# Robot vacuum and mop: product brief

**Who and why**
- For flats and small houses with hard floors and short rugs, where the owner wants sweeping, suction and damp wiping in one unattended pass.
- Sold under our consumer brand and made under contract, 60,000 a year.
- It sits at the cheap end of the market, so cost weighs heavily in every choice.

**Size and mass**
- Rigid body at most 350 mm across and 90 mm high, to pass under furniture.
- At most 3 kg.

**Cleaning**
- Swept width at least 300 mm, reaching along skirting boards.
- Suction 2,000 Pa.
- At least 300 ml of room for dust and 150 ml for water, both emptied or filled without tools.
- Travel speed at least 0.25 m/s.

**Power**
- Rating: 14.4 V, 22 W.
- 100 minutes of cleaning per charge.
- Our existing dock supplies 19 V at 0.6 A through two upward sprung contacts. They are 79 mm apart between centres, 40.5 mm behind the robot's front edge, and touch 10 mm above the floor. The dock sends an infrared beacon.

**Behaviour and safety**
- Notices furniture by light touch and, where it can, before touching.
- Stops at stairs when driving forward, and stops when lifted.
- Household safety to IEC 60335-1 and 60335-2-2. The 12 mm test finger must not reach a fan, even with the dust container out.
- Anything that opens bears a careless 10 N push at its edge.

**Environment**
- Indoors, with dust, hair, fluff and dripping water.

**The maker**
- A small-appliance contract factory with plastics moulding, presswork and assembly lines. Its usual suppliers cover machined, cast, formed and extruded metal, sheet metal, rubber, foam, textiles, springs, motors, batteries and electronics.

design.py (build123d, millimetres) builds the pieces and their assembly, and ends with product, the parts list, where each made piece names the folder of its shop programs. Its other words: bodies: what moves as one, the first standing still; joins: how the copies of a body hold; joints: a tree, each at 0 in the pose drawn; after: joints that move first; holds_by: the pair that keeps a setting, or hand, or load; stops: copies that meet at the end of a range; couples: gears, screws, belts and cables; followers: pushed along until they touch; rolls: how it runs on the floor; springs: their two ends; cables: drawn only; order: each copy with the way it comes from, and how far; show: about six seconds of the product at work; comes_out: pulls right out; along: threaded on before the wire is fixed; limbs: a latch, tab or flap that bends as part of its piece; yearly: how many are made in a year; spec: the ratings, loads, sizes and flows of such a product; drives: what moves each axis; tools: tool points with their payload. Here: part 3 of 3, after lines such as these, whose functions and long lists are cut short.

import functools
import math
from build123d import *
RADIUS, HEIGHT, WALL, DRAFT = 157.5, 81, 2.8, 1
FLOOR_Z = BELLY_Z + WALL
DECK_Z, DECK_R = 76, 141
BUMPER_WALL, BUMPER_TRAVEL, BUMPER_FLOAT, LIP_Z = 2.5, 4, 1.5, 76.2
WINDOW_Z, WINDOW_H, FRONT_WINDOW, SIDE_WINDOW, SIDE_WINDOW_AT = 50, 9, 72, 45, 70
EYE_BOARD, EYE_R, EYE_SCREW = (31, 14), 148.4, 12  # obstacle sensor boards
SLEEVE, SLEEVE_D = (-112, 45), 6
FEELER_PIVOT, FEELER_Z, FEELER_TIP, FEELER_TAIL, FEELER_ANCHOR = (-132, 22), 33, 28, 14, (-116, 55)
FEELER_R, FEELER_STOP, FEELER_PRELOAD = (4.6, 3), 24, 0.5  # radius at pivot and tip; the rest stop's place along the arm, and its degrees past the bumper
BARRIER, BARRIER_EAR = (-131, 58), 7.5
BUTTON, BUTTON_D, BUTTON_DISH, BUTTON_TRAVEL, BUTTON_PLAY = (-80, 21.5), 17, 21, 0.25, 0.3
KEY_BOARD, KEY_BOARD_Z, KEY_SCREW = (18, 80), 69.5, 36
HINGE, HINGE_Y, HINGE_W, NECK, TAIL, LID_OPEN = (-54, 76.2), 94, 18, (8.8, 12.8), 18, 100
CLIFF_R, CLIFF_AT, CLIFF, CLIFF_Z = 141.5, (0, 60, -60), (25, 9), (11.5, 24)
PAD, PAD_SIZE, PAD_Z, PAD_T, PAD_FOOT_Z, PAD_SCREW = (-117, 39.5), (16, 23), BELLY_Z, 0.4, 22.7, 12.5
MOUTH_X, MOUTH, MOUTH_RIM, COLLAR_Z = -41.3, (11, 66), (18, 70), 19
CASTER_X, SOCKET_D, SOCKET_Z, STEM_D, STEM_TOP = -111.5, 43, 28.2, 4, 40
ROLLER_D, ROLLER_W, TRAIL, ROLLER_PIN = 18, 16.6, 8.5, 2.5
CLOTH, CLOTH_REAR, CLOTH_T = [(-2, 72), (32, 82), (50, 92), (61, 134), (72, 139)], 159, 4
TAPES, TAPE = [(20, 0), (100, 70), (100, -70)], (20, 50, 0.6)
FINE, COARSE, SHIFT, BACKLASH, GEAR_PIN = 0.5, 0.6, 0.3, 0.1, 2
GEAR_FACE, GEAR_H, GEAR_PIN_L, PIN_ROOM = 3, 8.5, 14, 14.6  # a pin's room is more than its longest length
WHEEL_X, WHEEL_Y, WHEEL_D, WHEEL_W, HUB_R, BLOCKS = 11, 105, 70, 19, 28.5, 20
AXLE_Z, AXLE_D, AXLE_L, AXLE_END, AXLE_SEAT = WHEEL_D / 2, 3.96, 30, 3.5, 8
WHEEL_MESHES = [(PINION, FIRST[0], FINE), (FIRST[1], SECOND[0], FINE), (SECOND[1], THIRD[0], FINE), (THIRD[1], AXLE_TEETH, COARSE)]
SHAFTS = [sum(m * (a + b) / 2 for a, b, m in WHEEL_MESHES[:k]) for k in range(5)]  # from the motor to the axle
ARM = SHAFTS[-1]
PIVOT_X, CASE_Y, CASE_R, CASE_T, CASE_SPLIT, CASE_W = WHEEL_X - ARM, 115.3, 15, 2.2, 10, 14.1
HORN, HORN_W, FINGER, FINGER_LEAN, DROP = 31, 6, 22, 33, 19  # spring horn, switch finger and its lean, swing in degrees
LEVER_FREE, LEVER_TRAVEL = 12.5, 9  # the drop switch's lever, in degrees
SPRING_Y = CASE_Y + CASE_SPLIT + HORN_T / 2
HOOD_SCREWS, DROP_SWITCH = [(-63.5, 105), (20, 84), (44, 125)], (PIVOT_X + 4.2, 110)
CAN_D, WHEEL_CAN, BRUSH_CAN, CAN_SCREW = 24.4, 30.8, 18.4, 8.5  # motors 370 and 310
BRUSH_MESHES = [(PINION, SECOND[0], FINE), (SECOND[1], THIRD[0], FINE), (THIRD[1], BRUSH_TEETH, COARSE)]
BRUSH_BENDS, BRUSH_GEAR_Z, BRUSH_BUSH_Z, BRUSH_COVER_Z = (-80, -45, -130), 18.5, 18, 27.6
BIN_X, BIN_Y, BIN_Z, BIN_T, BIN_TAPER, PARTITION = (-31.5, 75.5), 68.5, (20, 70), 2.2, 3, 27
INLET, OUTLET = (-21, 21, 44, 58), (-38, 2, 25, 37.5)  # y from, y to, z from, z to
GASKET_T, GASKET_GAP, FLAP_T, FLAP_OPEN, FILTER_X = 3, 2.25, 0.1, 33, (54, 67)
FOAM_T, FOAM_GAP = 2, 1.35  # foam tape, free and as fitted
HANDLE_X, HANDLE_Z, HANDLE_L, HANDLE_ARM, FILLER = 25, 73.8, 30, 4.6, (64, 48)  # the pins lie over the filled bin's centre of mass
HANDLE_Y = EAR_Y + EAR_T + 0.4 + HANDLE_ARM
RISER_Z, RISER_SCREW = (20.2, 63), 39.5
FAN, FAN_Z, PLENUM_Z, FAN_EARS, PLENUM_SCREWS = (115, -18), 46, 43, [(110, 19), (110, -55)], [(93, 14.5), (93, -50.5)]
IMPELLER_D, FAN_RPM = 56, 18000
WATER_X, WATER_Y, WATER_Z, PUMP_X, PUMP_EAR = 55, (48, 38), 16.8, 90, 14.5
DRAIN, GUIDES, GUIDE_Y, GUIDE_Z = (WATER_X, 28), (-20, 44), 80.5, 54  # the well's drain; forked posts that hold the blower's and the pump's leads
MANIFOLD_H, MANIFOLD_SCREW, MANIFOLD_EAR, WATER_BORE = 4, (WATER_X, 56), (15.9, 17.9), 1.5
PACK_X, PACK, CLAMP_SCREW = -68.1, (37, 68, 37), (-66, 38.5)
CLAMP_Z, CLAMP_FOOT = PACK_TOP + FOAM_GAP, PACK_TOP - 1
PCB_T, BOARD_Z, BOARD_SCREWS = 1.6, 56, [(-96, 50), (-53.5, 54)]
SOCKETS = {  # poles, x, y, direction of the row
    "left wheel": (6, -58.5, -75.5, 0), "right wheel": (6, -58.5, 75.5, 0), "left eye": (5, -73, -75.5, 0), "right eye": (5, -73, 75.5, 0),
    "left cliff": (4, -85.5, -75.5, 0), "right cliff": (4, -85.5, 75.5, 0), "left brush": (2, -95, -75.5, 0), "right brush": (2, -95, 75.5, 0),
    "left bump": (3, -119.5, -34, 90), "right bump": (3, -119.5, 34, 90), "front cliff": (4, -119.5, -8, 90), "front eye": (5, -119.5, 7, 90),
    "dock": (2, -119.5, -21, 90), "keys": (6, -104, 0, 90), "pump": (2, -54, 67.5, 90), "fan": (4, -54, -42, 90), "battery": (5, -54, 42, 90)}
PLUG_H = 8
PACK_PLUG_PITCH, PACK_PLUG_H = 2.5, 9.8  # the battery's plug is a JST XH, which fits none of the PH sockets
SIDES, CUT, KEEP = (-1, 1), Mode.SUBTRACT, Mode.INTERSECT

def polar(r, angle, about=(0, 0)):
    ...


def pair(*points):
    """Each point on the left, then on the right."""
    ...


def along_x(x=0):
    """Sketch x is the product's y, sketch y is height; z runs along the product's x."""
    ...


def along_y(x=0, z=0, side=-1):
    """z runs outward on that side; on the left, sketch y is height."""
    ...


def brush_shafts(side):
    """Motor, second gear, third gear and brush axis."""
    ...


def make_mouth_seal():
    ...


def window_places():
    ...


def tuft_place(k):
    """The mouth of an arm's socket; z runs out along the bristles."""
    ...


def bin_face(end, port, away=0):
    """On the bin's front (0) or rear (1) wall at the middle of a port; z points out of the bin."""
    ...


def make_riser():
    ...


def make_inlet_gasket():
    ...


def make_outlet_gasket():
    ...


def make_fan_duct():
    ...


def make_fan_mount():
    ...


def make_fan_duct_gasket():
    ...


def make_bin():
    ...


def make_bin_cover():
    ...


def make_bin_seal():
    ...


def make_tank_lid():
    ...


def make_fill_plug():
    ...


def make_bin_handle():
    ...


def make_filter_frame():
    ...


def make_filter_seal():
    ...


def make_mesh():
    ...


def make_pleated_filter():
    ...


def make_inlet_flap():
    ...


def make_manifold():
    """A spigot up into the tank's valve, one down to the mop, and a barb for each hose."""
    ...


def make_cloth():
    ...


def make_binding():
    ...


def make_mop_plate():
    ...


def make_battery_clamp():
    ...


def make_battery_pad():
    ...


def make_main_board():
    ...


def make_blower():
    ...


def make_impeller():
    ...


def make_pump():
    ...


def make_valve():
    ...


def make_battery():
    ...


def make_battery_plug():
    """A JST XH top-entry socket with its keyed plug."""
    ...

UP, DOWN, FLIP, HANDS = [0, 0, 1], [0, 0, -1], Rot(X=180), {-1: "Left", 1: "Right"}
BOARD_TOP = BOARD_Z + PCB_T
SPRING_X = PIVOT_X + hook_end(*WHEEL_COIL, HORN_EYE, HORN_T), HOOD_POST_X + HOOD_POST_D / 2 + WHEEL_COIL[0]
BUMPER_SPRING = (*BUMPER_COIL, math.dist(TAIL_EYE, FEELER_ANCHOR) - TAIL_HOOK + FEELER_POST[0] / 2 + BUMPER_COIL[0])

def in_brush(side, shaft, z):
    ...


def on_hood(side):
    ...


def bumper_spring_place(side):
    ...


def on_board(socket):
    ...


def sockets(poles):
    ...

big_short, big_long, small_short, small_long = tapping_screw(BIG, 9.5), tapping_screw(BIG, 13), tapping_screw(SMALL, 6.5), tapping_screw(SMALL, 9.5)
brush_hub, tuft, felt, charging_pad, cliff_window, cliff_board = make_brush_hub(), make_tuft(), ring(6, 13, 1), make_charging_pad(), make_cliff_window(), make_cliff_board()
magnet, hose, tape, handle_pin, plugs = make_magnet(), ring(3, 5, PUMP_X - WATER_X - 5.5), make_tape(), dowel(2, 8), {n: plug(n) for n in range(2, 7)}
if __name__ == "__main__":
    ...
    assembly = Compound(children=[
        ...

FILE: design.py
        *[in_brush(s, 3, 0) * brush_hub for s in SIDES],  # Brush hub
        *[in_brush(s, 3, 0) * tuft_place(k) * tuft for s in SIDES for k in range(3)],  # Bristle tuft
        Pos(X=MOUTH_X) * make_mouth_seal(),  # Mouth seal-1
        Location() * make_riser(),  # Suction duct-1
        *[Pos(*p, RISER_Z[0] + 2) * small_long for p in pair((MOUTH_X, RISER_SCREW))],  # Suction duct screw
        bin_face(0, INLET, GASKET_GAP - GASKET_T) * make_inlet_gasket(),  # Inlet gasket-1
        bin_face(1, OUTLET, GASKET_GAP - GASKET_T) * make_outlet_gasket(),  # Outlet gasket-1
        Pos(Z=COLLAR_Z - FOAM_GAP) * make_fan_duct_gasket(),  # Fan duct gasket-1
        Location() * make_fan_duct(),  # Fan duct-1
        *[Pos(*p, COLLAR_Z + 2) * small_short for p in PLENUM_SCREWS],  # Fan duct screw
        Pos(*FAN, PLENUM_Z) * make_fan_mount(),  # Fan mount-1
        Pos(*FAN, FAN_Z) * make_blower(),  # Blower-1
        Pos(*FAN, FAN_Z) * make_impeller(),  # Blower impeller-1
        *[Pos(*p, FAN_Z + 2.4) * big_short for p in FAN_EARS],  # Blower screw
        Location() * make_bin(),  # Bin-1
        Location() * make_bin_cover(),  # Bin cover-1
        Location() * make_bin_seal(),  # Bin cover seal-1
        Location() * make_tank_lid(),  # Tank lid-1
        Pos(*FILLER, BIN_Z[1] + 2) * make_fill_plug(),  # Fill plug-1
        Pos(WATER_X, WATER_Y[0], BIN_Z[0]) * make_valve(),  # Tank valve-1
        Pos(HANDLE_X, 0, HANDLE_Z) * make_bin_handle(),  # Bin handle-1
        *[along_y(HANDLE_X, HANDLE_Z, s) * Pos(Z=HANDLE_Y - 8) * handle_pin for s in SIDES],  # Handle pin
        bin_face(0, INLET, -BIN_T - FLAP_T) * make_inlet_flap(),  # Inlet flap-1
        along_x(FILTER_X[0]) * make_filter_frame(),  # Filter frame-1
        along_x(FILTER_X[0]) * make_filter_seal(),  # Filter seal-1
        along_x(FILTER_X[0]) * make_mesh(),  # Filter mesh-1
        along_x(FILTER_X[0]) * make_pleated_filter(),  # Pleated filter-1
        Location() * make_manifold(),  # Water manifold-1
        Pos(*MANIFOLD_SCREW, MANIFOLD_EAR[1]) * small_short,  # Manifold screw-1
        *[Pos(0, y, WATER_Z) * along_x(WATER_X + 5) * hose for y in WATER_Y],  # Water hose
        Pos(PUMP_X, sum(WATER_Y) / 2, WATER_Z) * make_pump(),  # Water pump-1
        *[Pos(PUMP_X + 7, sum(WATER_Y) / 2 + s * PUMP_EAR, COLLAR_Z + 2) * small_short for s in SIDES],  # Pump screw
        Location() * make_mop_plate(),  # Mop plate-1
        Location() * make_cloth(),  # Mop cloth-1
        Location() * make_binding(),  # Cloth binding-1
        *[Pos(*p, CLOTH_T) * tape for p in TAPES],  # Loop tape
        *[Pos(*p, CLOTH_T + TAPE[2]) * tape for p in TAPES],  # Hook tape
        Pos(PACK_X, 0, FLOOR_Z) * make_battery(),  # Battery-1
        Location() * make_battery_clamp(),  # Battery clamp-1
        Pos(CLAMP_SCREW[0], 0, CLAMP_Z) * make_battery_pad(),  # Battery pad-1
        *[Pos(*p, CLAMP_FOOT + 2) * small_long for p in pair(CLAMP_SCREW)],  # Battery clamp screw
        Pos(Z=BOARD_Z) * make_main_board(),  # Main board-1
        *[Pos(*p, BOARD_TOP) * small_long for p in pair(*BOARD_SCREWS)],  # Main board screw
        *[place * plugs[2] for place in sockets(2)],  # Connector 2P
        *[place * plugs[3] for place in sockets(3)],  # Connector 3P
        *[place * plugs[4] for place in sockets(4)],  # Connector 4P
        *[place * plugs[5] for place in sockets(5)],  # Connector 5P
        *[place * plugs[6] for place in sockets(6)],  # Connector 6P
        on_board("battery") * make_battery_plug(),  # Battery connector-1
    ])


# ---------------------------------------------------------------- the product

def copies(name, *numbers):
    return [f"{name}-{n}" for n in numbers]


def all_of(name, count):
    return copies(name, *range(1, count + 1))


def on_side(name, side, each=1, skip=0):
    """The copies of a piece on the left or on the right."""
    first = skip + 1 + each * (side > 0)
    return copies(name, *range(first, first + each))


def put(names, way=None, travel=30):
    names = [names] if isinstance(names, str) else names
    return {"put": names, "from": way, "travel": travel} if way else {"put": names}


def wound(tape):
    return {"put": [tape], "in_place": "wound"}


def group(name, steps, way, travel):
    return [{"group": name, "steps": steps}, put(f"@{name}", way, travel)]


def outward(angle):
    return [*polar(1, 180 + angle), 0]


def hinge(name, on, at, axis, **more):
    return {"name": name, "type": "hinge", "on": on, "moves": name, "at": list(at), "axis": axis, **more}


def made(finish, material, folder, **more):
    return {"folder": folder, "material": material, "finish": finish, **more}


def bought(name, finish, material, grams, **more):
    return {"bought": name, "finish": finish, "material": material, "grams": grams, **more}


def can_threads(d, pitch):
    return [{"male": False, "d": d, "pitch": pitch, "from": [0, s * CAN_SCREW, 0], "to": [0, s * CAN_SCREW, -3.5]} for s in SIDES]


def lead(socket, corners, end_on="chassis", cores=(("red", -1), ("black", 1)), d=1.2, plug_h=PLUG_H, top=71.4):
    """The supply and return cores of a flat lead from a plug of the main board, up under the deck and through the corners."""
    # The signal cores lie beside them
    _, x, y, row = SOCKETS[socket]
    points = [Vector(p) for p in [(x, y, BOARD_TOP + plug_h), (x, y, top), *corners]]
    aside = Vector(*polar(d / 2, row))
    through = [(points[0], Vector(UP), aside)]
    for a, b, c in zip(points, points[1:], points[2:]):
        into, out = (b - a).normalized(), (c - b).normalized()
        back, turned = 4.6 * d * math.tan(math.radians(into.get_angle(out) / 2)), aside - (into + out) * (aside.dot(out) / (1 + into.dot(out)))
        through += [step for step in ((b - into * back, into, aside), (b + out * back, out, turned)) if (step[0] - through[-1][0]).length > 1]
        aside = turned
    through.append((points[-1], (points[-1] - points[-2]).normalized(), aside))
    bodies = ["chassis"] * (len(through) - 1) + [end_on]
    return [{"d": d, "finish": f"{colour} plastic", "through": [[body, list(p + shift * side), list(way)] for body, (p, way, shift) in zip(bodies, through)]} for colour, side in cores]

def side_leads(side):
    hand = HANDS[side].lower()
    at = lambda *points: [(x, side * y, z) for x, y, z in points]
    eye, cliff, brush = polar(EYE_R - PCB_T / 2, 180 - SIDE_WINDOW_AT), polar(CLIFF_R, 180 - CLIFF_AT[1]), polar(9.2, BRUSH_BENDS[2] - 90, brush_shafts(1)[0])
    switch_x = DROP_SWITCH[0] + 4.4  # the drop switch's lead comes down behind the swing of the lid's hinge
    return [*lead(f"{hand} wheel", at((-46.5, 81.2, 71.4), (-46.5, 81.2, 52), (-50.4, 81.2, 46), (-50.4, 81.2, 39.5)), f"{hand} arm"),
            *lead(f"{hand} wheel", at((switch_x, 77, 71.4), (switch_x, 88, 55.7), (switch_x, DROP_SWITCH[1] - 5.7, 55.7))),
            *lead(f"{hand} eye", at((-73, 90, 71.4), (-80, 96, 60), (-108, 92, 60), (-104, 104, 61), (-72, 122, 63.5), (*eye, 63.5), (*eye, WINDOW_Z + EYE_BOARD[1] / 2)), "bumper"),
            *lead(f"{hand} cliff", at((-85.5, 87, 71.4), (-85.5, 87, 52), (-78, 114, 46), (*cliff, 38), (*cliff, CLIFF_Z[1] + PCB_T))),
            *lead(f"{hand} brush", at((-95, 87.5, 71.4), (-95, 87.5, 50), (*brush, 50))),
            *lead(f"{hand} bump", at((-131.5, 34, 71.4), (-131.5, 34, 52), (-123.5, 38, 42), (-123.5, 42, 28), (BARRIER[0] + 2.5, 53.5, 28)))]


def wheel_module(side):
    """Bodies, joints, meshes, joins and steps of one wheel drive."""
    hand, name, out, inward = HANDS[side], HANDS[side].lower(), [0, side, 0], [0, -side, 0]
    own = lambda piece, each=1: on_side(piece, side, each)
    case, cover, hood = f"{hand} gear case-1", f"{hand} gear cover-1", f"{hand} wheel hood-1"
    train = [f"{name} {part}" for part in ("rotor", "first gear", "second gear", "third gear", "wheel")]
    gears = [own(piece)[0] for piece in ("Pinion", "First gear", "Second gear", "Third gear", "Axle gear")]
    motor, shaft, axle, hub, tyre, switch, lever, spring = (own(piece)[0] for piece in ("Wheel motor", "Wheel motor shaft", "Axle", "Wheel hub", "Tyre", "Drop switch", "Drop switch lever", "Wheel spring"))
    bushes, motor_screws, spring_at = own("Axle bush", 2), own("Wheel motor screw, thread lock", 2), lambda x: [x, side * SPRING_Y, AXLE_Z + HORN]
    return {
        "bodies": {f"{name} arm": [case, cover, motor, *own("Gear case screw", 3), *motor_screws, *own("Wheel encoder"), *own("Gear pin", 3), *bushes],
                   train[0]: [gears[0], shaft, *own("Encoder disc")], **{body: [gear] for body, gear in zip(train[1:4], gears[1:4])}, train[4]: [gears[4], axle, hub, tyre], f"{name} drop lever": [lever]},
        "joints": [hinge(f"{name} arm", "chassis", (PIVOT_X, side * WHEEL_Y, AXLE_Z), [0, 1, 0], range=[0, DROP], lifted=True),
                   *[hinge(body, f"{name} arm", (PIVOT_X + x, side * (CASE_Y + (0 if x in (0, ARM) else 7)), AXLE_Z), [0, -1, 0]) for body, x in zip(train, SHAFTS)],
                   hinge(f"{name} drop lever", "chassis", (on_hood(side) * Pos(-5.4, 5.3)).position, [0, 0, -side], range=[0, LEVER_TRAVEL])],
        "couples": [{"follows": train[k], "drive": train[k + 1], "ratio": -b / a, "between": gears[k:k + 2]} for k, (a, b, _) in reversed(list(enumerate(WHEEL_MESHES)))],
        "followers": [{"joint": f"{name} drop lever", "between": [lever, case], "toward": -1}],
        "stops": [{"joint": f"{name} arm", "at": 0, "between": [case, hood]}, {"joint": f"{name} arm", "at": DROP, "between": [cover, hood]}],
        "springs": [{"copy": spring, "from": [f"{name} arm", spring_at(SPRING_X[0])], "to": ["chassis", spring_at(SPRING_X[1])]}],
        "drives": [{"joint": train[4], "by": [motor, shaft], "rated": 0.1, "peak": 0.3, "speed": 490}],
        # Each gear pin is pressed to the floor of its seat, and the cover carries its other end
        "joins": [*[[piece, case, "press"] for piece in own("Gear pin", 3) + bushes], [gears[0], shaft, "press"], [*own("Encoder disc"), shaft, "press"], [*own("Wheel encoder"), motor, "solder"],
                  [gears[4], axle, "press"], [hub, axle, "press"], [tyre, hub, "press"], [switch, hood, "glue"]],
        "order": [*group(f"{name} drive", [put(case), put(bushes[0], inward, 8), put([bushes[1], *own("Gear pin", 3)], out, 14), put([motor, shaft], inward, 40), put(motor_screws, out, 15),
                                          put(gears[0], out, 12), put(own("Wheel encoder"), inward, 12), put(own("Encoder disc"), inward, 8), put([gears[1], gears[3]], out, 14), put(gears[2], out, 14),
                                          put(axle, inward, 35), put(gears[4], out, 14), put(cover, out, 8), put(own("Gear case screw", 3), out, 14),
                                          *group(f"{name} wheel", [put(hub), put(tyre, out, 22)], inward, 25)], UP, 70),
                  put(hood, UP, 50), put(own("Hood screw", 3), UP, 15), put([switch, lever], UP, 10), put(spring, UP, 12)]}


def brush_module(side):
    hand, name, axis = HANDS[side], HANDS[side].lower(), [0, 0, side]
    own = lambda piece, each=1, skip=0: on_side(piece, side, each, skip)
    train = [f"{name} brush{part}" for part in (" rotor", " second gear", " third gear", "")]
    gears = [*own("Pinion", 1, 2), *own("Second gear", 1, 2), *own("Third gear", 1, 2), *own("Brush gear")]
    (motor,), (shaft,), (hub,), tufts, pins = own("Brush motor"), own("Brush motor shaft"), own("Brush hub"), own("Bristle tuft", 3), own("Gear pin", 2, 6)
    return {
        "bodies": {train[0]: [gears[0], shaft], train[1]: [gears[1]], train[2]: [gears[2]], train[3]: [gears[3], hub, *tufts]},
        "joints": [hinge(body, "chassis", (*p, z), axis) for body, p, z in zip(train, brush_shafts(side), (35, 23, 23, 20))],
        "couples": [{"follows": train[k], "drive": train[k + 1], "ratio": -b / a, "between": gears[k:k + 2]} for k, (a, b, _) in reversed(list(enumerate(BRUSH_MESHES)))],
        "drives": [{"joint": train[3], "by": [motor, shaft], "rated": 0.025, "peak": 0.06, "speed": 900}],
        "joins": [*[[piece, "Chassis-1", "press"] for piece in pins + own("Brush bush")], [gears[0], shaft, "press"], [hub, gears[3], "press"], *[[tuft, hub, "glue"] for tuft in tufts]],
        "order": [put(pins + own("Brush bush"), UP, 15), put(gears[2], UP, 15), put(gears[1], UP, 15), put(gears[3], UP, 30),
                  *group(f"{name} brush motor", [put(f"{hand} brush gear cover-1"), put([motor, shaft], UP, 12), put(own("Brush motor screw, thread lock", 2), DOWN, 10), put(gears[0], DOWN, 8)], UP, 40),
                  put(own("Brush cover screw", 3), UP, 15)],
        "last": [put(own("Felt washer"), DOWN, 12), *group(f"{name} side brush", [put(hub), *[put(tuft, list(Plane(in_brush(side, 3, 0) * tuft_place(k)).z_dir), 14) for k, tuft in enumerate(tufts)]], DOWN, 15)]}


def front_module(side):
    """A bumper arm and a button."""
    name, arm, (spring,), (button,), (plunger,) = HANDS[side].lower(), f"{HANDS[side]} bumper arm-1", on_side("Bumper spring", side), on_side("Button", side), on_side("Switch plunger", side)
    ends = [list((bumper_spring_place(side) * Pos(Z=z)).position) for z in (0, BUMPER_SPRING[2])]
    return {
        "bodies": {f"{name} bumper arm": [arm], f"{name} button": [button, plunger]},  # the button only lies on the plunger, whose spring lifts it
        "joints": [hinge(f"{name} bumper arm", "chassis", (FEELER_PIVOT[0], side * FEELER_PIVOT[1], FEELER_Z + 1.5), [0, 0, -side], range=[-FEELER_PRELOAD, 5]),
                   {"name": f"{name} button", "type": "slide", "on": "chassis", "moves": f"{name} button", "at": [BUTTON[0], side * BUTTON[1], HEIGHT], "axis": DOWN, "range": [-BUTTON_PLAY, BUTTON_TRAVEL]}],
        "followers": [{"joint": f"{name} bumper arm", "between": [arm, "Bumper-1"], "toward": -1}],
        "stops": [{"joint": f"{name} bumper arm", "at": -FEELER_PRELOAD, "between": [arm, "Chassis-1"]},
                  {"joint": f"{name} button", "at": -BUTTON_PLAY, "between": [button, "Front panel-1"]}, {"joint": f"{name} button", "at": BUTTON_TRAVEL, "between": [plunger, *on_side("Tactile switch", side)]}],
        "springs": [{"copy": spring, "from": [f"{name} bumper arm", ends[0]], "to": ["chassis", ends[1]]}],
        "joins": [[*on_side("Tactile switch", side), "Button board-1", "solder"]],
        "order": [put(on_side("Light barrier", side), UP, 20), put(on_side("Barrier screw", side), UP, 15), put(arm, UP, 15), put(on_side("Pivot washer", side), UP, 8), put(on_side("Pivot screw", side), UP, 10), put(spring, UP, 10)]}


MODULES = [module(side) for module in (wheel_module, brush_module, front_module) for side in SIDES]
gathered = lambda key: [item for module in MODULES for item in module.get(key, [])]
WHITE, BLACK, GREY, DARK_BLUE = "#f1f2f4 plastic", "#1b1b1d plastic", "#8a8d91 plastic", "#16405f plastic"
WHEEL_MOTOR, BRUSH_MOTOR = "brushed DC motor 370, 12 V, 5300 rpm, 2.5 mN m, knurled shaft, rear shaft for encoder, with suppression capacitor", "brushed DC motor 310, 12 V, 5500 rpm, 1 mN m, knurled shaft, with suppression capacitor"
BLOWER, DROP_UNIT, KEY_UNIT = f"brushless blower motor with radial impeller, 14.4 V 18 W, 2000 Pa, {FAN_RPM} rpm, ball bearings, PWM input and speed output", "long-lever snap switch, 13 x 6, 1 A, lever 13.5", "tactile switch 6 x 6 x 5, surface mount, 1.6 N"
SCREWS = {"TAPPING 2.9x13": ["Shell"], "TAPPING 2.9x9.5": ["Panel", "Hood", "Blower"],
          "TAPPING 2.2x9.5": ["Button board", "Gear case", "Brush cover", "Suction duct", "Battery clamp", "Main board", "Strip"], "TAPPING 2.2x6.5": ["Sensor", "Pivot", "Barrier", "Pad", "Fan duct", "Pump", "Manifold"]}
CONNECTORS = [copy for n in range(2, 7) for copy in all_of(f"Connector {n}P", len(sockets(n)))] + ["Battery connector-1"]
WINDOWS = ["Front window-1", "Side window-1", "Side window-2"]
BIN_COPIES = ["Bin-1", "Bin cover-1", "Bin cover seal-1", "Tank lid-1", "Fill plug-1", "Tank valve-1", "Inlet flap-1", "Filter frame-1", "Filter seal-1", "Filter mesh-1", "Pleated filter-1"]

product = {
    "name": "Robot vacuum and mop cleaner",
    "yearly": 60000,
    "pieces": {
        **{name: made(finish, material, name.lower().replace(" ", "_")) for finish, material, names in (
            (WHITE, "ABS", ["Upper shell", "Front panel", "Lid", "Button", "Bumper"]), (WHITE, "PC", ["Lid hinge"]),
            (BLACK, "ABS", ["Chassis", "Bumper strip", "Left wheel hood", "Right wheel hood", "Wheel hub", "Suction duct", "Fan duct", "Battery clamp", "Mop plate", "Sensor shade"]),
            (BLACK, "PA6-GF30", ["Left gear case", "Right gear case", "Left gear cover", "Right gear cover"]),
            (GREY, "ABS", ["Bin handle", "Filter frame"]), ("clear", "PC", ["Bin", "Bin cover", "Tank lid"]),
            (DARK_BLUE, "PC", ["Front window", "Side window"]), ("#3c3f44 plastic", "PC", ["Cliff window"]),
            (BLACK, "acetal (POM)", ["Left bumper arm", "Right bumper arm", "Left brush gear cover", "Right brush gear cover", "Caster carrier", "Encoder disc"]),
            ("white plastic", "acetal (POM)", ["First gear", "Third gear", "Water manifold"]),
            ("#e6dfc8 plastic", "PA6", ["Second gear", "Axle gear", "Brush gear"]), (BLACK, "PA6", ["Caster roller"]), ("#2f8fe0 rubber", "TPU", ["Brush hub"]),
            ("black rubber", "TPE", ["Tyre", "Mouth seal"]), ("black rubber", "rubber EPDM", ["Fan mount"]), ("grey rubber", "silicone", ["Fill plug"]),
            ("dark grey foam", "foam", ["Inlet gasket", "Outlet gasket", "Fan duct gasket"]), ("#b7c6e4 fabric", "fabric", ["Mop cloth"]),
            ("brass", "brass C360", ["Pinion"]), ("stainless steel", "stainless steel 304", ["Axle", "Caster stem"]), ("nickel", "brass C260", ["Charging pad"]),
            ("steel", "spring steel", ["Wheel spring", "Bumper spring"]), ("green", "FR4", ["Main board", "Button board", "Obstacle sensor board", "Cliff sensor board"])) for name in names},
        "Inlet flap": made("clear", "PET", "inlet_flap", flexible=True),
        **{f"{name} screw": {"bought": size} for size, names in SCREWS.items() for name in names},
        "Wheel motor screw, thread lock": {"bought": "ISO7045 M3x5"}, "Brush motor screw, thread lock": {"bought": "ISO7045 M2x5"},
        "Gear pin": {"bought": f"ISO2338 {GEAR_PIN}x{GEAR_PIN_L}"}, "Pivot washer": {"bought": "ISO7089 M2.5"}, "Magnet": {"bought": "MAGNET 10x2"},
        "Handle pin": bought("pin 2 x 8, knurled at one end", "stainless steel", "stainless steel 304", 0.2), "Caster axle": bought("pin 2.5 x 26, knurled at one end", "stainless steel", "stainless steel 304", 1),
        **{name: bought(f"self-adhesive foam tape {FOAM_T} x {width}", "dark grey foam", "foam", 0.3) for name, width in (("Bin cover seal", 3), ("Filter seal", 6), ("Battery pad", 12))},
        "Axle bush": bought("sintered bronze bush 4 x 8 x 4", "bronze", "sintered bronze", 1), "Brush bush": bought("sintered bronze bush 6 x 9 x 4", "bronze", "sintered bronze", 1),
        "Wheel motor": bought(WHEEL_MOTOR, "zinc steel", "steel", 55, threads=can_threads(3, 0.5)), "Wheel motor shaft": bought(WHEEL_MOTOR, "steel", "steel", 1.1),
        "Brush motor": bought(BRUSH_MOTOR, "zinc steel", "steel", 29, threads=can_threads(2, 0.4)), "Brush motor shaft": bought(BRUSH_MOTOR, "steel", "steel", 0.6),
        "Wheel encoder": bought("optical encoder for motor 370, 3.3 V, with 6-pole socket", "green plastic", "FR4", 2),
        "Blower": bought(BLOWER, BLACK, "PBT", 125), "Blower impeller": bought(BLOWER, GREY, "PBT", 20),
        "Water pump": bought("micro diaphragm water pump 12 V 1 W, pulsed to 2 ml/min", "white plastic", "PP", 22),
        "Water hose": bought("silicone hose 3 x 5", "clear", "silicone", 0.5, tube=5),
        "Tank valve": bought("self-closing silicone slit valve for an 8 mm hole", "grey rubber", "silicone", 0.3),
        "Filter mesh": bought("nylon filter mesh, 100 micron", "white plastic", "PA6", 1), "Pleated filter": bought("pleated HEPA filter pack 88 x 38 x 11", "white paper", "paper", 7),
        "Bristle tuft": bought("nylon bristle tuft, fused root, 68 long", "#6f7072 plastic", "PA6", 0.5, flexible=True),
        "Cloth binding": bought("woven polyester binding tape, 8 wide", "white fabric", "fabric", 1.5),
        "Felt washer": bought("felt washer 6 x 13 x 1", "grey felt", "felt", 0.05),
        "Hook tape": bought("hook-and-loop tape 20 x 50", BLACK, "PA6", 0.4), "Loop tape": bought("hook-and-loop tape 20 x 50", "white fabric", "fabric", 0.3),
        "Battery": bought("lithium-ion battery pack, 4 x 18650, 14.4 V 2.6 Ah, with protection board and thermistor", "#2a6fc9 plastic", "PVC", 200),
        "Light barrier": bought("slotted infrared light barrier, 3.6 mm gap, with lead", BLACK, "PC", 1),
        "Drop switch": bought(DROP_UNIT, BLACK, "PBT", 0.5), "Drop switch lever": bought(DROP_UNIT, "stainless steel", "stainless steel 301", 0.1),
        "Tactile switch": bought(KEY_UNIT, BLACK, "PA6", 0.25), "Switch plunger": bought(KEY_UNIT, GREY, "acetal (POM)", 0.03),
        "Battery connector": bought("JST XH socket with keyed plug, 5 poles, 3 A", "white plastic", "PA6", 1),
        **{f"Connector {n}P": bought(f"JST PH socket with keyed plug, {n} poles, 2 A", "white plastic", "PA6", 0.15 * n) for n in range(2, 7)}},
    "bodies": {
        "chassis": [], **{body: names for module in MODULES for body, names in module["bodies"].items()},
        "bumper": ["Bumper-1", "Bumper strip-1", *WINDOWS, *all_of("Strip screw", 6), *all_of("Obstacle sensor board", 3), *all_of("Sensor shade", 3), *all_of("Sensor screw", 6)],
        "lid": ["Lid-1", *all_of("Lid hinge", 2), "Magnet-1"], "caster": ["Caster carrier-1", "Caster stem-1", "Caster axle-1"], "caster roller": ["Caster roller-1"],
        "fan": ["Blower impeller-1"], "bin": BIN_COPIES, "handle": ["Bin handle-1", *all_of("Handle pin", 2)]},
    "joints": [
        *gathered("joints"),
        {"name": "bumper", "type": "slide", "on": "chassis", "moves": "bumper", "at": [SLEEVE[0], 0, DECK_Z], "axis": [1, 0, 0], "range": [0, BUMPER_TRAVEL]},  # it also floats sideways and skews
        hinge("lid", "chassis", (HINGE[0], 0, HINGE[1]), [0, -1, 0], range=[0, LID_OPEN], holds_by="hand"),  # the magnets hold it shut; open, it leans on its stops past centre
        hinge("caster", "chassis", (CASTER_X, 0, 34), UP), hinge("caster roller", "caster", (CASTER_X + TRAIL, 0, ROLLER_D / 2), [0, -1, 0]),
        hinge("fan", "chassis", (*FAN, FAN_Z + 18), UP),
        {"name": "bin", "type": "slide", "on": "chassis", "moves": "bin", "at": [HANDLE_X, 0, 45], "axis": UP, "range": [0, 70], "comes_out": True, "holds_by": "hand", "after": {"lid": LID_OPEN}},
        hinge("handle", "bin", (HANDLE_X, 0, HANDLE_Z), [0, -1, 0], range=[0, 180], holds_by="hand", after={"lid": LID_OPEN})],
    "stops": [
        *gathered("stops"), *[{"joint": "bumper", "at": at, "between": ["Bumper-1", "Front panel-1"]} for at in (0, BUMPER_TRAVEL)],
        {"joint": "lid", "at": 0, "between": ["Lid-1", "Upper shell-1"]}, {"joint": "lid", "at": LID_OPEN, "between": ["Lid hinge-1", "Upper shell-1"]},
        {"joint": "bin", "at": 0, "between": ["Bin-1", "Chassis-1"]}, *[{"joint": "handle", "at": at, "between": ["Bin handle-1", "Bin cover-1"]} for at in (0, 180)]],
    "couples": gathered("couples"), "followers": gathered("followers"), "springs": gathered("springs"),
    "limbs": [{"name": "flap", "of": "Inlet flap-1", "box": [[-30, -10, -1], [30, 8.5, 2]], "at": list((bin_face(0, INLET, -BIN_T - FLAP_T) * Pos(Y=8.5)).position), "axis": [0, -1, 0], "range": [0, FLAP_OPEN]}],
    "drives": [*gathered("drives"), {"joint": "fan", "by": ["Blower-1", "Blower impeller-1"], "rated": 0.008, "peak": 0.012, "speed": 6 * FAN_RPM}],
    "rolls": {"along": [-1, 0, 0], "wheels": [["left wheel", "Tyre-1"], ["right wheel", "Tyre-2"], ["caster roller", "Caster roller-1"]]},
    "tools": [{"on": "Bin-1", "at": [HANDLE_X, WATER_Y[0], 40], "payload_kg": 0.2}],
    "joins": [
        *gathered("joins"), *[[hinge_copy, "Lid-1", "weld"] for hinge_copy in all_of("Lid hinge", 2)], *[[pane, "Bumper-1", "glue"] for pane in WINDOWS],  # the welds are ultrasonic
        *[join for k in (1, 2, 3) for join in ([f"Cliff sensor board-{k}", "Chassis-1", "glue"], [f"Sensor shade-{k}", WINDOWS[k - 1], "glue"],
                                               [f"Hook tape-{k}", "Mop plate-1", "glue"], [f"Loop tape-{k}", "Mop cloth-1", "sew"])],
        *[[pane, "Chassis-1", "glue"] for pane in all_of("Cliff window", 6)], ["Cloth binding-1", "Mop cloth-1", "sew"],
        ["Caster stem-1", "Caster carrier-1", "press"], ["Caster axle-1", "Caster carrier-1", "press"], ["Mop plate-1", "Chassis-1", "snap"],
        ["Inlet gasket-1", "Suction duct-1", "glue"], ["Outlet gasket-1", "Fan duct-1", "glue"], ["Fan duct gasket-1", "Chassis-1", "glue"],
        ["Magnet-1", "Lid-1", "glue"], ["Magnet-2", "Upper shell-1", "glue"], ["Battery pad-1", "Battery clamp-1", "glue"], ["Filter seal-1", "Filter frame-1", "glue"],
        ["Tank valve-1", "Bin-1", "press"],  # it is buttoned in, with a flange on each side
        ["Tank lid-1", "Bin-1", "weld"], ["Fill plug-1", "Tank lid-1", "press"], ["Bin cover seal-1", "Bin cover-1", "glue"], ["Bin cover seal-1", "Bin-1", "press"],
        ["Inlet flap-1", "Bin-1", "glue"],  # only along its top edge
        ["Filter mesh-1", "Filter frame-1", "glue"], ["Pleated filter-1", "Filter frame-1", "glue"],  # frame, mesh, pleats and seal are changed as one cassette
        *[join for k in (1, 2) for join in ([f"Handle pin-{k}", "Bin handle-1", "press"], [f"Water hose-{k}", "Water manifold-1", "press"], [f"Water hose-{k}", "Water pump-1", "press"])],
        *[[connector, "Main board-1", "solder"] for connector in CONNECTORS]],
    # Rails: CELLS, 14.4 V, from the pack on doubled poles through a 4 A fuse; VBAT, 2 A running and 3.5 A at peak, behind the main MOSFET, which the right button or the dock turns on and the controller holds;
    # +3V3, 0.6 A, from the step-down converter on VBAT; DOCK, 19 V 0.6 A, from the pads to the CN3704, which charges CELLS at 0.5 A to 16.8 V without the controller.
    # Wheel motors: one DRV8870 each, which limits them to 0.5 A; "wheel" plugs, which also carry encoder and drop switch to the controller.
    # Brush motors (0.4 A at peak) and pump (0.1 A): pulsed to 12 V by low-side MOSFETs with flyback diodes, the brushes' over shunts that report a jam; "brush" and "pump" plugs. Blower (1.3 A): its own driver, PWM and speed on the "fan" plug.
    # Cliff sensors, obstacle sensors with dock receivers, bumper light barriers, buttons and lamps: +3V3 and controller inputs on the "cliff", "eye", "bump" and "keys" plugs.
    # There is no emergency stop: the power button, a wheel that has dropped 15 of its 17 mm or a cliff makes the controller cut all drivers.
    # The "keys" and "eye" leads lie in service loops, 130 to 160 mm long: they are plugged in while the top is held 100 mm above its seat.
    "cables": [
        *side_leads(-1), *side_leads(1),
        *lead("front cliff", [(-131.5, -8, 71.4), (-131.5, -8, 48), (-CLIFF_R, 0, 36), (-CLIFF_R, 0, CLIFF_Z[1] + PCB_T)]),
        *lead("front eye", [(-94, 14, 71.4), (-94, 53, 64.5), (-106, 53, 63), (-106, 21, 63), (-134, 21, 63), (-135, 5.4, 55), (PCB_T - EYE_R, 5.4, 55)], "bumper"),
        *lead("dock", [(-131.5, -21, 71.4), (-131.5, -21, 47), (PAD[0] + PAD_SCREW, 7 - PAD[1], 47), (PAD[0] + PAD_SCREW, 7 - PAD[1], PAD_FOOT_Z + PAD_T)], cores=[("red", 0)]),
        *lead("dock", [(-130, -14, 71.4), (-127, -14, 44), (-127, 26, 44), (PAD[0] + PAD_SCREW, 7 + PAD[1], 44), (PAD[0] + PAD_SCREW, 7 + PAD[1], PAD_FOOT_Z + PAD_T)], cores=[("black", 0)]),
        *lead("keys", [(-99.5, -67, 68), (-86, -67, 65), (-86, 0, 62), (-86, 0, KEY_BOARD_Z - PCB_T)]),
        *lead("battery", [(-42, 44, 72.2), (-42, 45, 42), (-57, 45, 42), (-58, PACK[1] / 2, 42)], plug_h=PACK_PLUG_H, top=72.2),
        *lead("fan", [(-42, -44, 71.4), (-42, -46, GUIDE_Z), (-42, -GUIDE_Y, GUIDE_Z), (66, -GUIDE_Y, GUIDE_Z), (104, -52, 64), (FAN[0] - 6, FAN[1] - 17.8, 66)]),
        *lead("pump", [(-42, 69, 71.4), (-42, GUIDE_Y, GUIDE_Z), (70, GUIDE_Y, GUIDE_Z), (134, 58, 38), (134, 43, 20), (PUMP_X + 33, 43, 20)])],
    "order": [
        put("Chassis-1"), put(all_of("Charging pad", 2), UP), put(all_of("Pad screw", 4), UP, 12), put(all_of("Cliff window", 6), DOWN, 8), put(all_of("Cliff sensor board", 3), UP, 8),
        *group("caster", [put("Caster carrier-1"), put("Caster roller-1", DOWN, 22), put("Caster axle-1", [0, 1, 0], 35)], DOWN, 30), put("Caster stem-1", UP, 25),
        put("Mouth seal-1", UP, 25), *group("suction duct", [put("Suction duct-1"), put("Inlet gasket-1", [1, 0, 0], 10)], UP, 50), put(all_of("Suction duct screw", 2), UP, 12),
        put("Fan duct gasket-1", UP, 10), *group("fan duct", [put("Fan duct-1"), put("Outlet gasket-1", [-1, 0, 0], 10), put("Fan mount-1", UP, 10)], UP, 40), put(all_of("Fan duct screw", 2), UP, 10),
        put(["Blower-1", "Blower impeller-1"], UP, 30), put(all_of("Blower screw", 2), UP, 12),
        *group("water", [put("Water pump-1"), put(all_of("Water hose", 2), [-1, 0, 0], 10), put("Water manifold-1", [-1, 0, 0], 10)], UP, 30), put([*all_of("Pump screw", 2), "Manifold screw-1"], UP, 10),
        *gathered("order"), put("Battery-1", UP, 50), *group("battery clamp", [put("Battery clamp-1"), put("Battery pad-1", DOWN, 5)], UP, 15), put(all_of("Battery clamp screw", 2), UP, 12),
        *group("main board", [put("Main board-1"), put(CONNECTORS, UP, 10)], UP, 30), put(all_of("Main board screw", 4), UP, 12),
        *group("top", [
            put("Upper shell-1"), put("Magnet-2", UP, 6),
            *group("bumper", [put("Bumper-1"), *[step for k, (a, _) in enumerate(window_places()) for step in (
                put(WINDOWS[k], outward(a + 180), 15), put(f"Sensor shade-{k + 1}", outward(a + 180), 10), put(f"Obstacle sensor board-{k + 1}", outward(a + 180), 10),
                put(copies("Sensor screw", 2 * k + 1, 2 * k + 2), outward(a + 180), 10))]], [-1, 0, 0], 60),
            *group("bin", [put("Bin-1"), put("Tank valve-1", UP, 55), put("Inlet flap-1", [1, 0, 0], 10),
                           *group("filter", [put("Filter frame-1"), put("Filter mesh-1", [1, 0, 0], 15), put("Pleated filter-1", [1, 0, 0], 15), wound("Filter seal-1")], UP, 55),
                           put("Tank lid-1", UP, 12), put("Fill plug-1", UP, 8), *group("bin cover", [put("Bin cover-1"), wound("Bin cover seal-1")], UP, 12),
                           put("Bin handle-1", UP, 10), put("Handle pin-1", [0, -1, 0], 10), put("Handle pin-2", [0, 1, 0], 10)], UP, 70),
            *group("lid", [put("Lid-1"), put([*all_of("Lid hinge", 2), "Magnet-1"], DOWN, 10)], UP, 25),
            *group("panel", [put("Front panel-1"), put(all_of("Button", 2), DOWN, 12),
                             *group("button board", [put("Button board-1"), *[put([f"Tactile switch-{k}", f"Switch plunger-{k}"], UP, 8) for k in (1, 2)]], DOWN, 12),
                             put(all_of("Button board screw", 2), DOWN, 12)], UP, 25),
            put(all_of("Panel screw", 4), DOWN, 12)], UP, 80),
        put(all_of("Shell screw", 6), DOWN, 65), put("Bumper strip-1", DOWN, 15), put(all_of("Strip screw", 6), DOWN, 12), *gathered("last"),
        *group("mop", [put("Mop plate-1"), *[put([f"Hook tape-{k}", f"Loop tape-{k}"], DOWN, 6) for k in (1, 2, 3)], put("Mop cloth-1", DOWN, 10), wound("Cloth binding-1")], DOWN, 20)],
    "show": [
        {"move": {"right button": BUTTON_TRAVEL}, "seconds": 0.3},
        {"move": {"right button": 0, "roll": 500, "left brush": 1440, "right brush": 1440, "fan": 7200, "flap": FLAP_OPEN}, "seconds": 2, "steady": True},
        {"move": {"bumper": BUMPER_TRAVEL}, "seconds": 0.2},
        {"move": {"bumper": 0, "roll": 350, "caster": 180, "left brush": 2160, "right brush": 2160, "fan": 10800}, "seconds": 1, "steady": True},
        {"move": {"lid": LID_OPEN, "flap": 0}, "seconds": 1}, {"move": {"handle": 90}, "seconds": 0.5}, {"move": {"bin": 70}, "seconds": 1}],
    "spec": {
        "size": [None, None, HEIGHT], "grams": 2500, "volts": 14.4, "watts": 22, "run_hours": 1.67,
        "flows": [{"of": "air", "bar": 0.02, "in": [MOUTH_X, 0, 14], "out": [FAN[0] + 22, FAN[1] + 30, FAN_Z + 7], "open": {"flap": FLAP_OPEN}, "bore": 10},
                  {"of": "water", "bar": 0.1, "in": [WATER_X, WATER_Y[0], 25], "out": [WATER_X, WATER_Y[1], 8.5], "bore": 1.5}]},
}
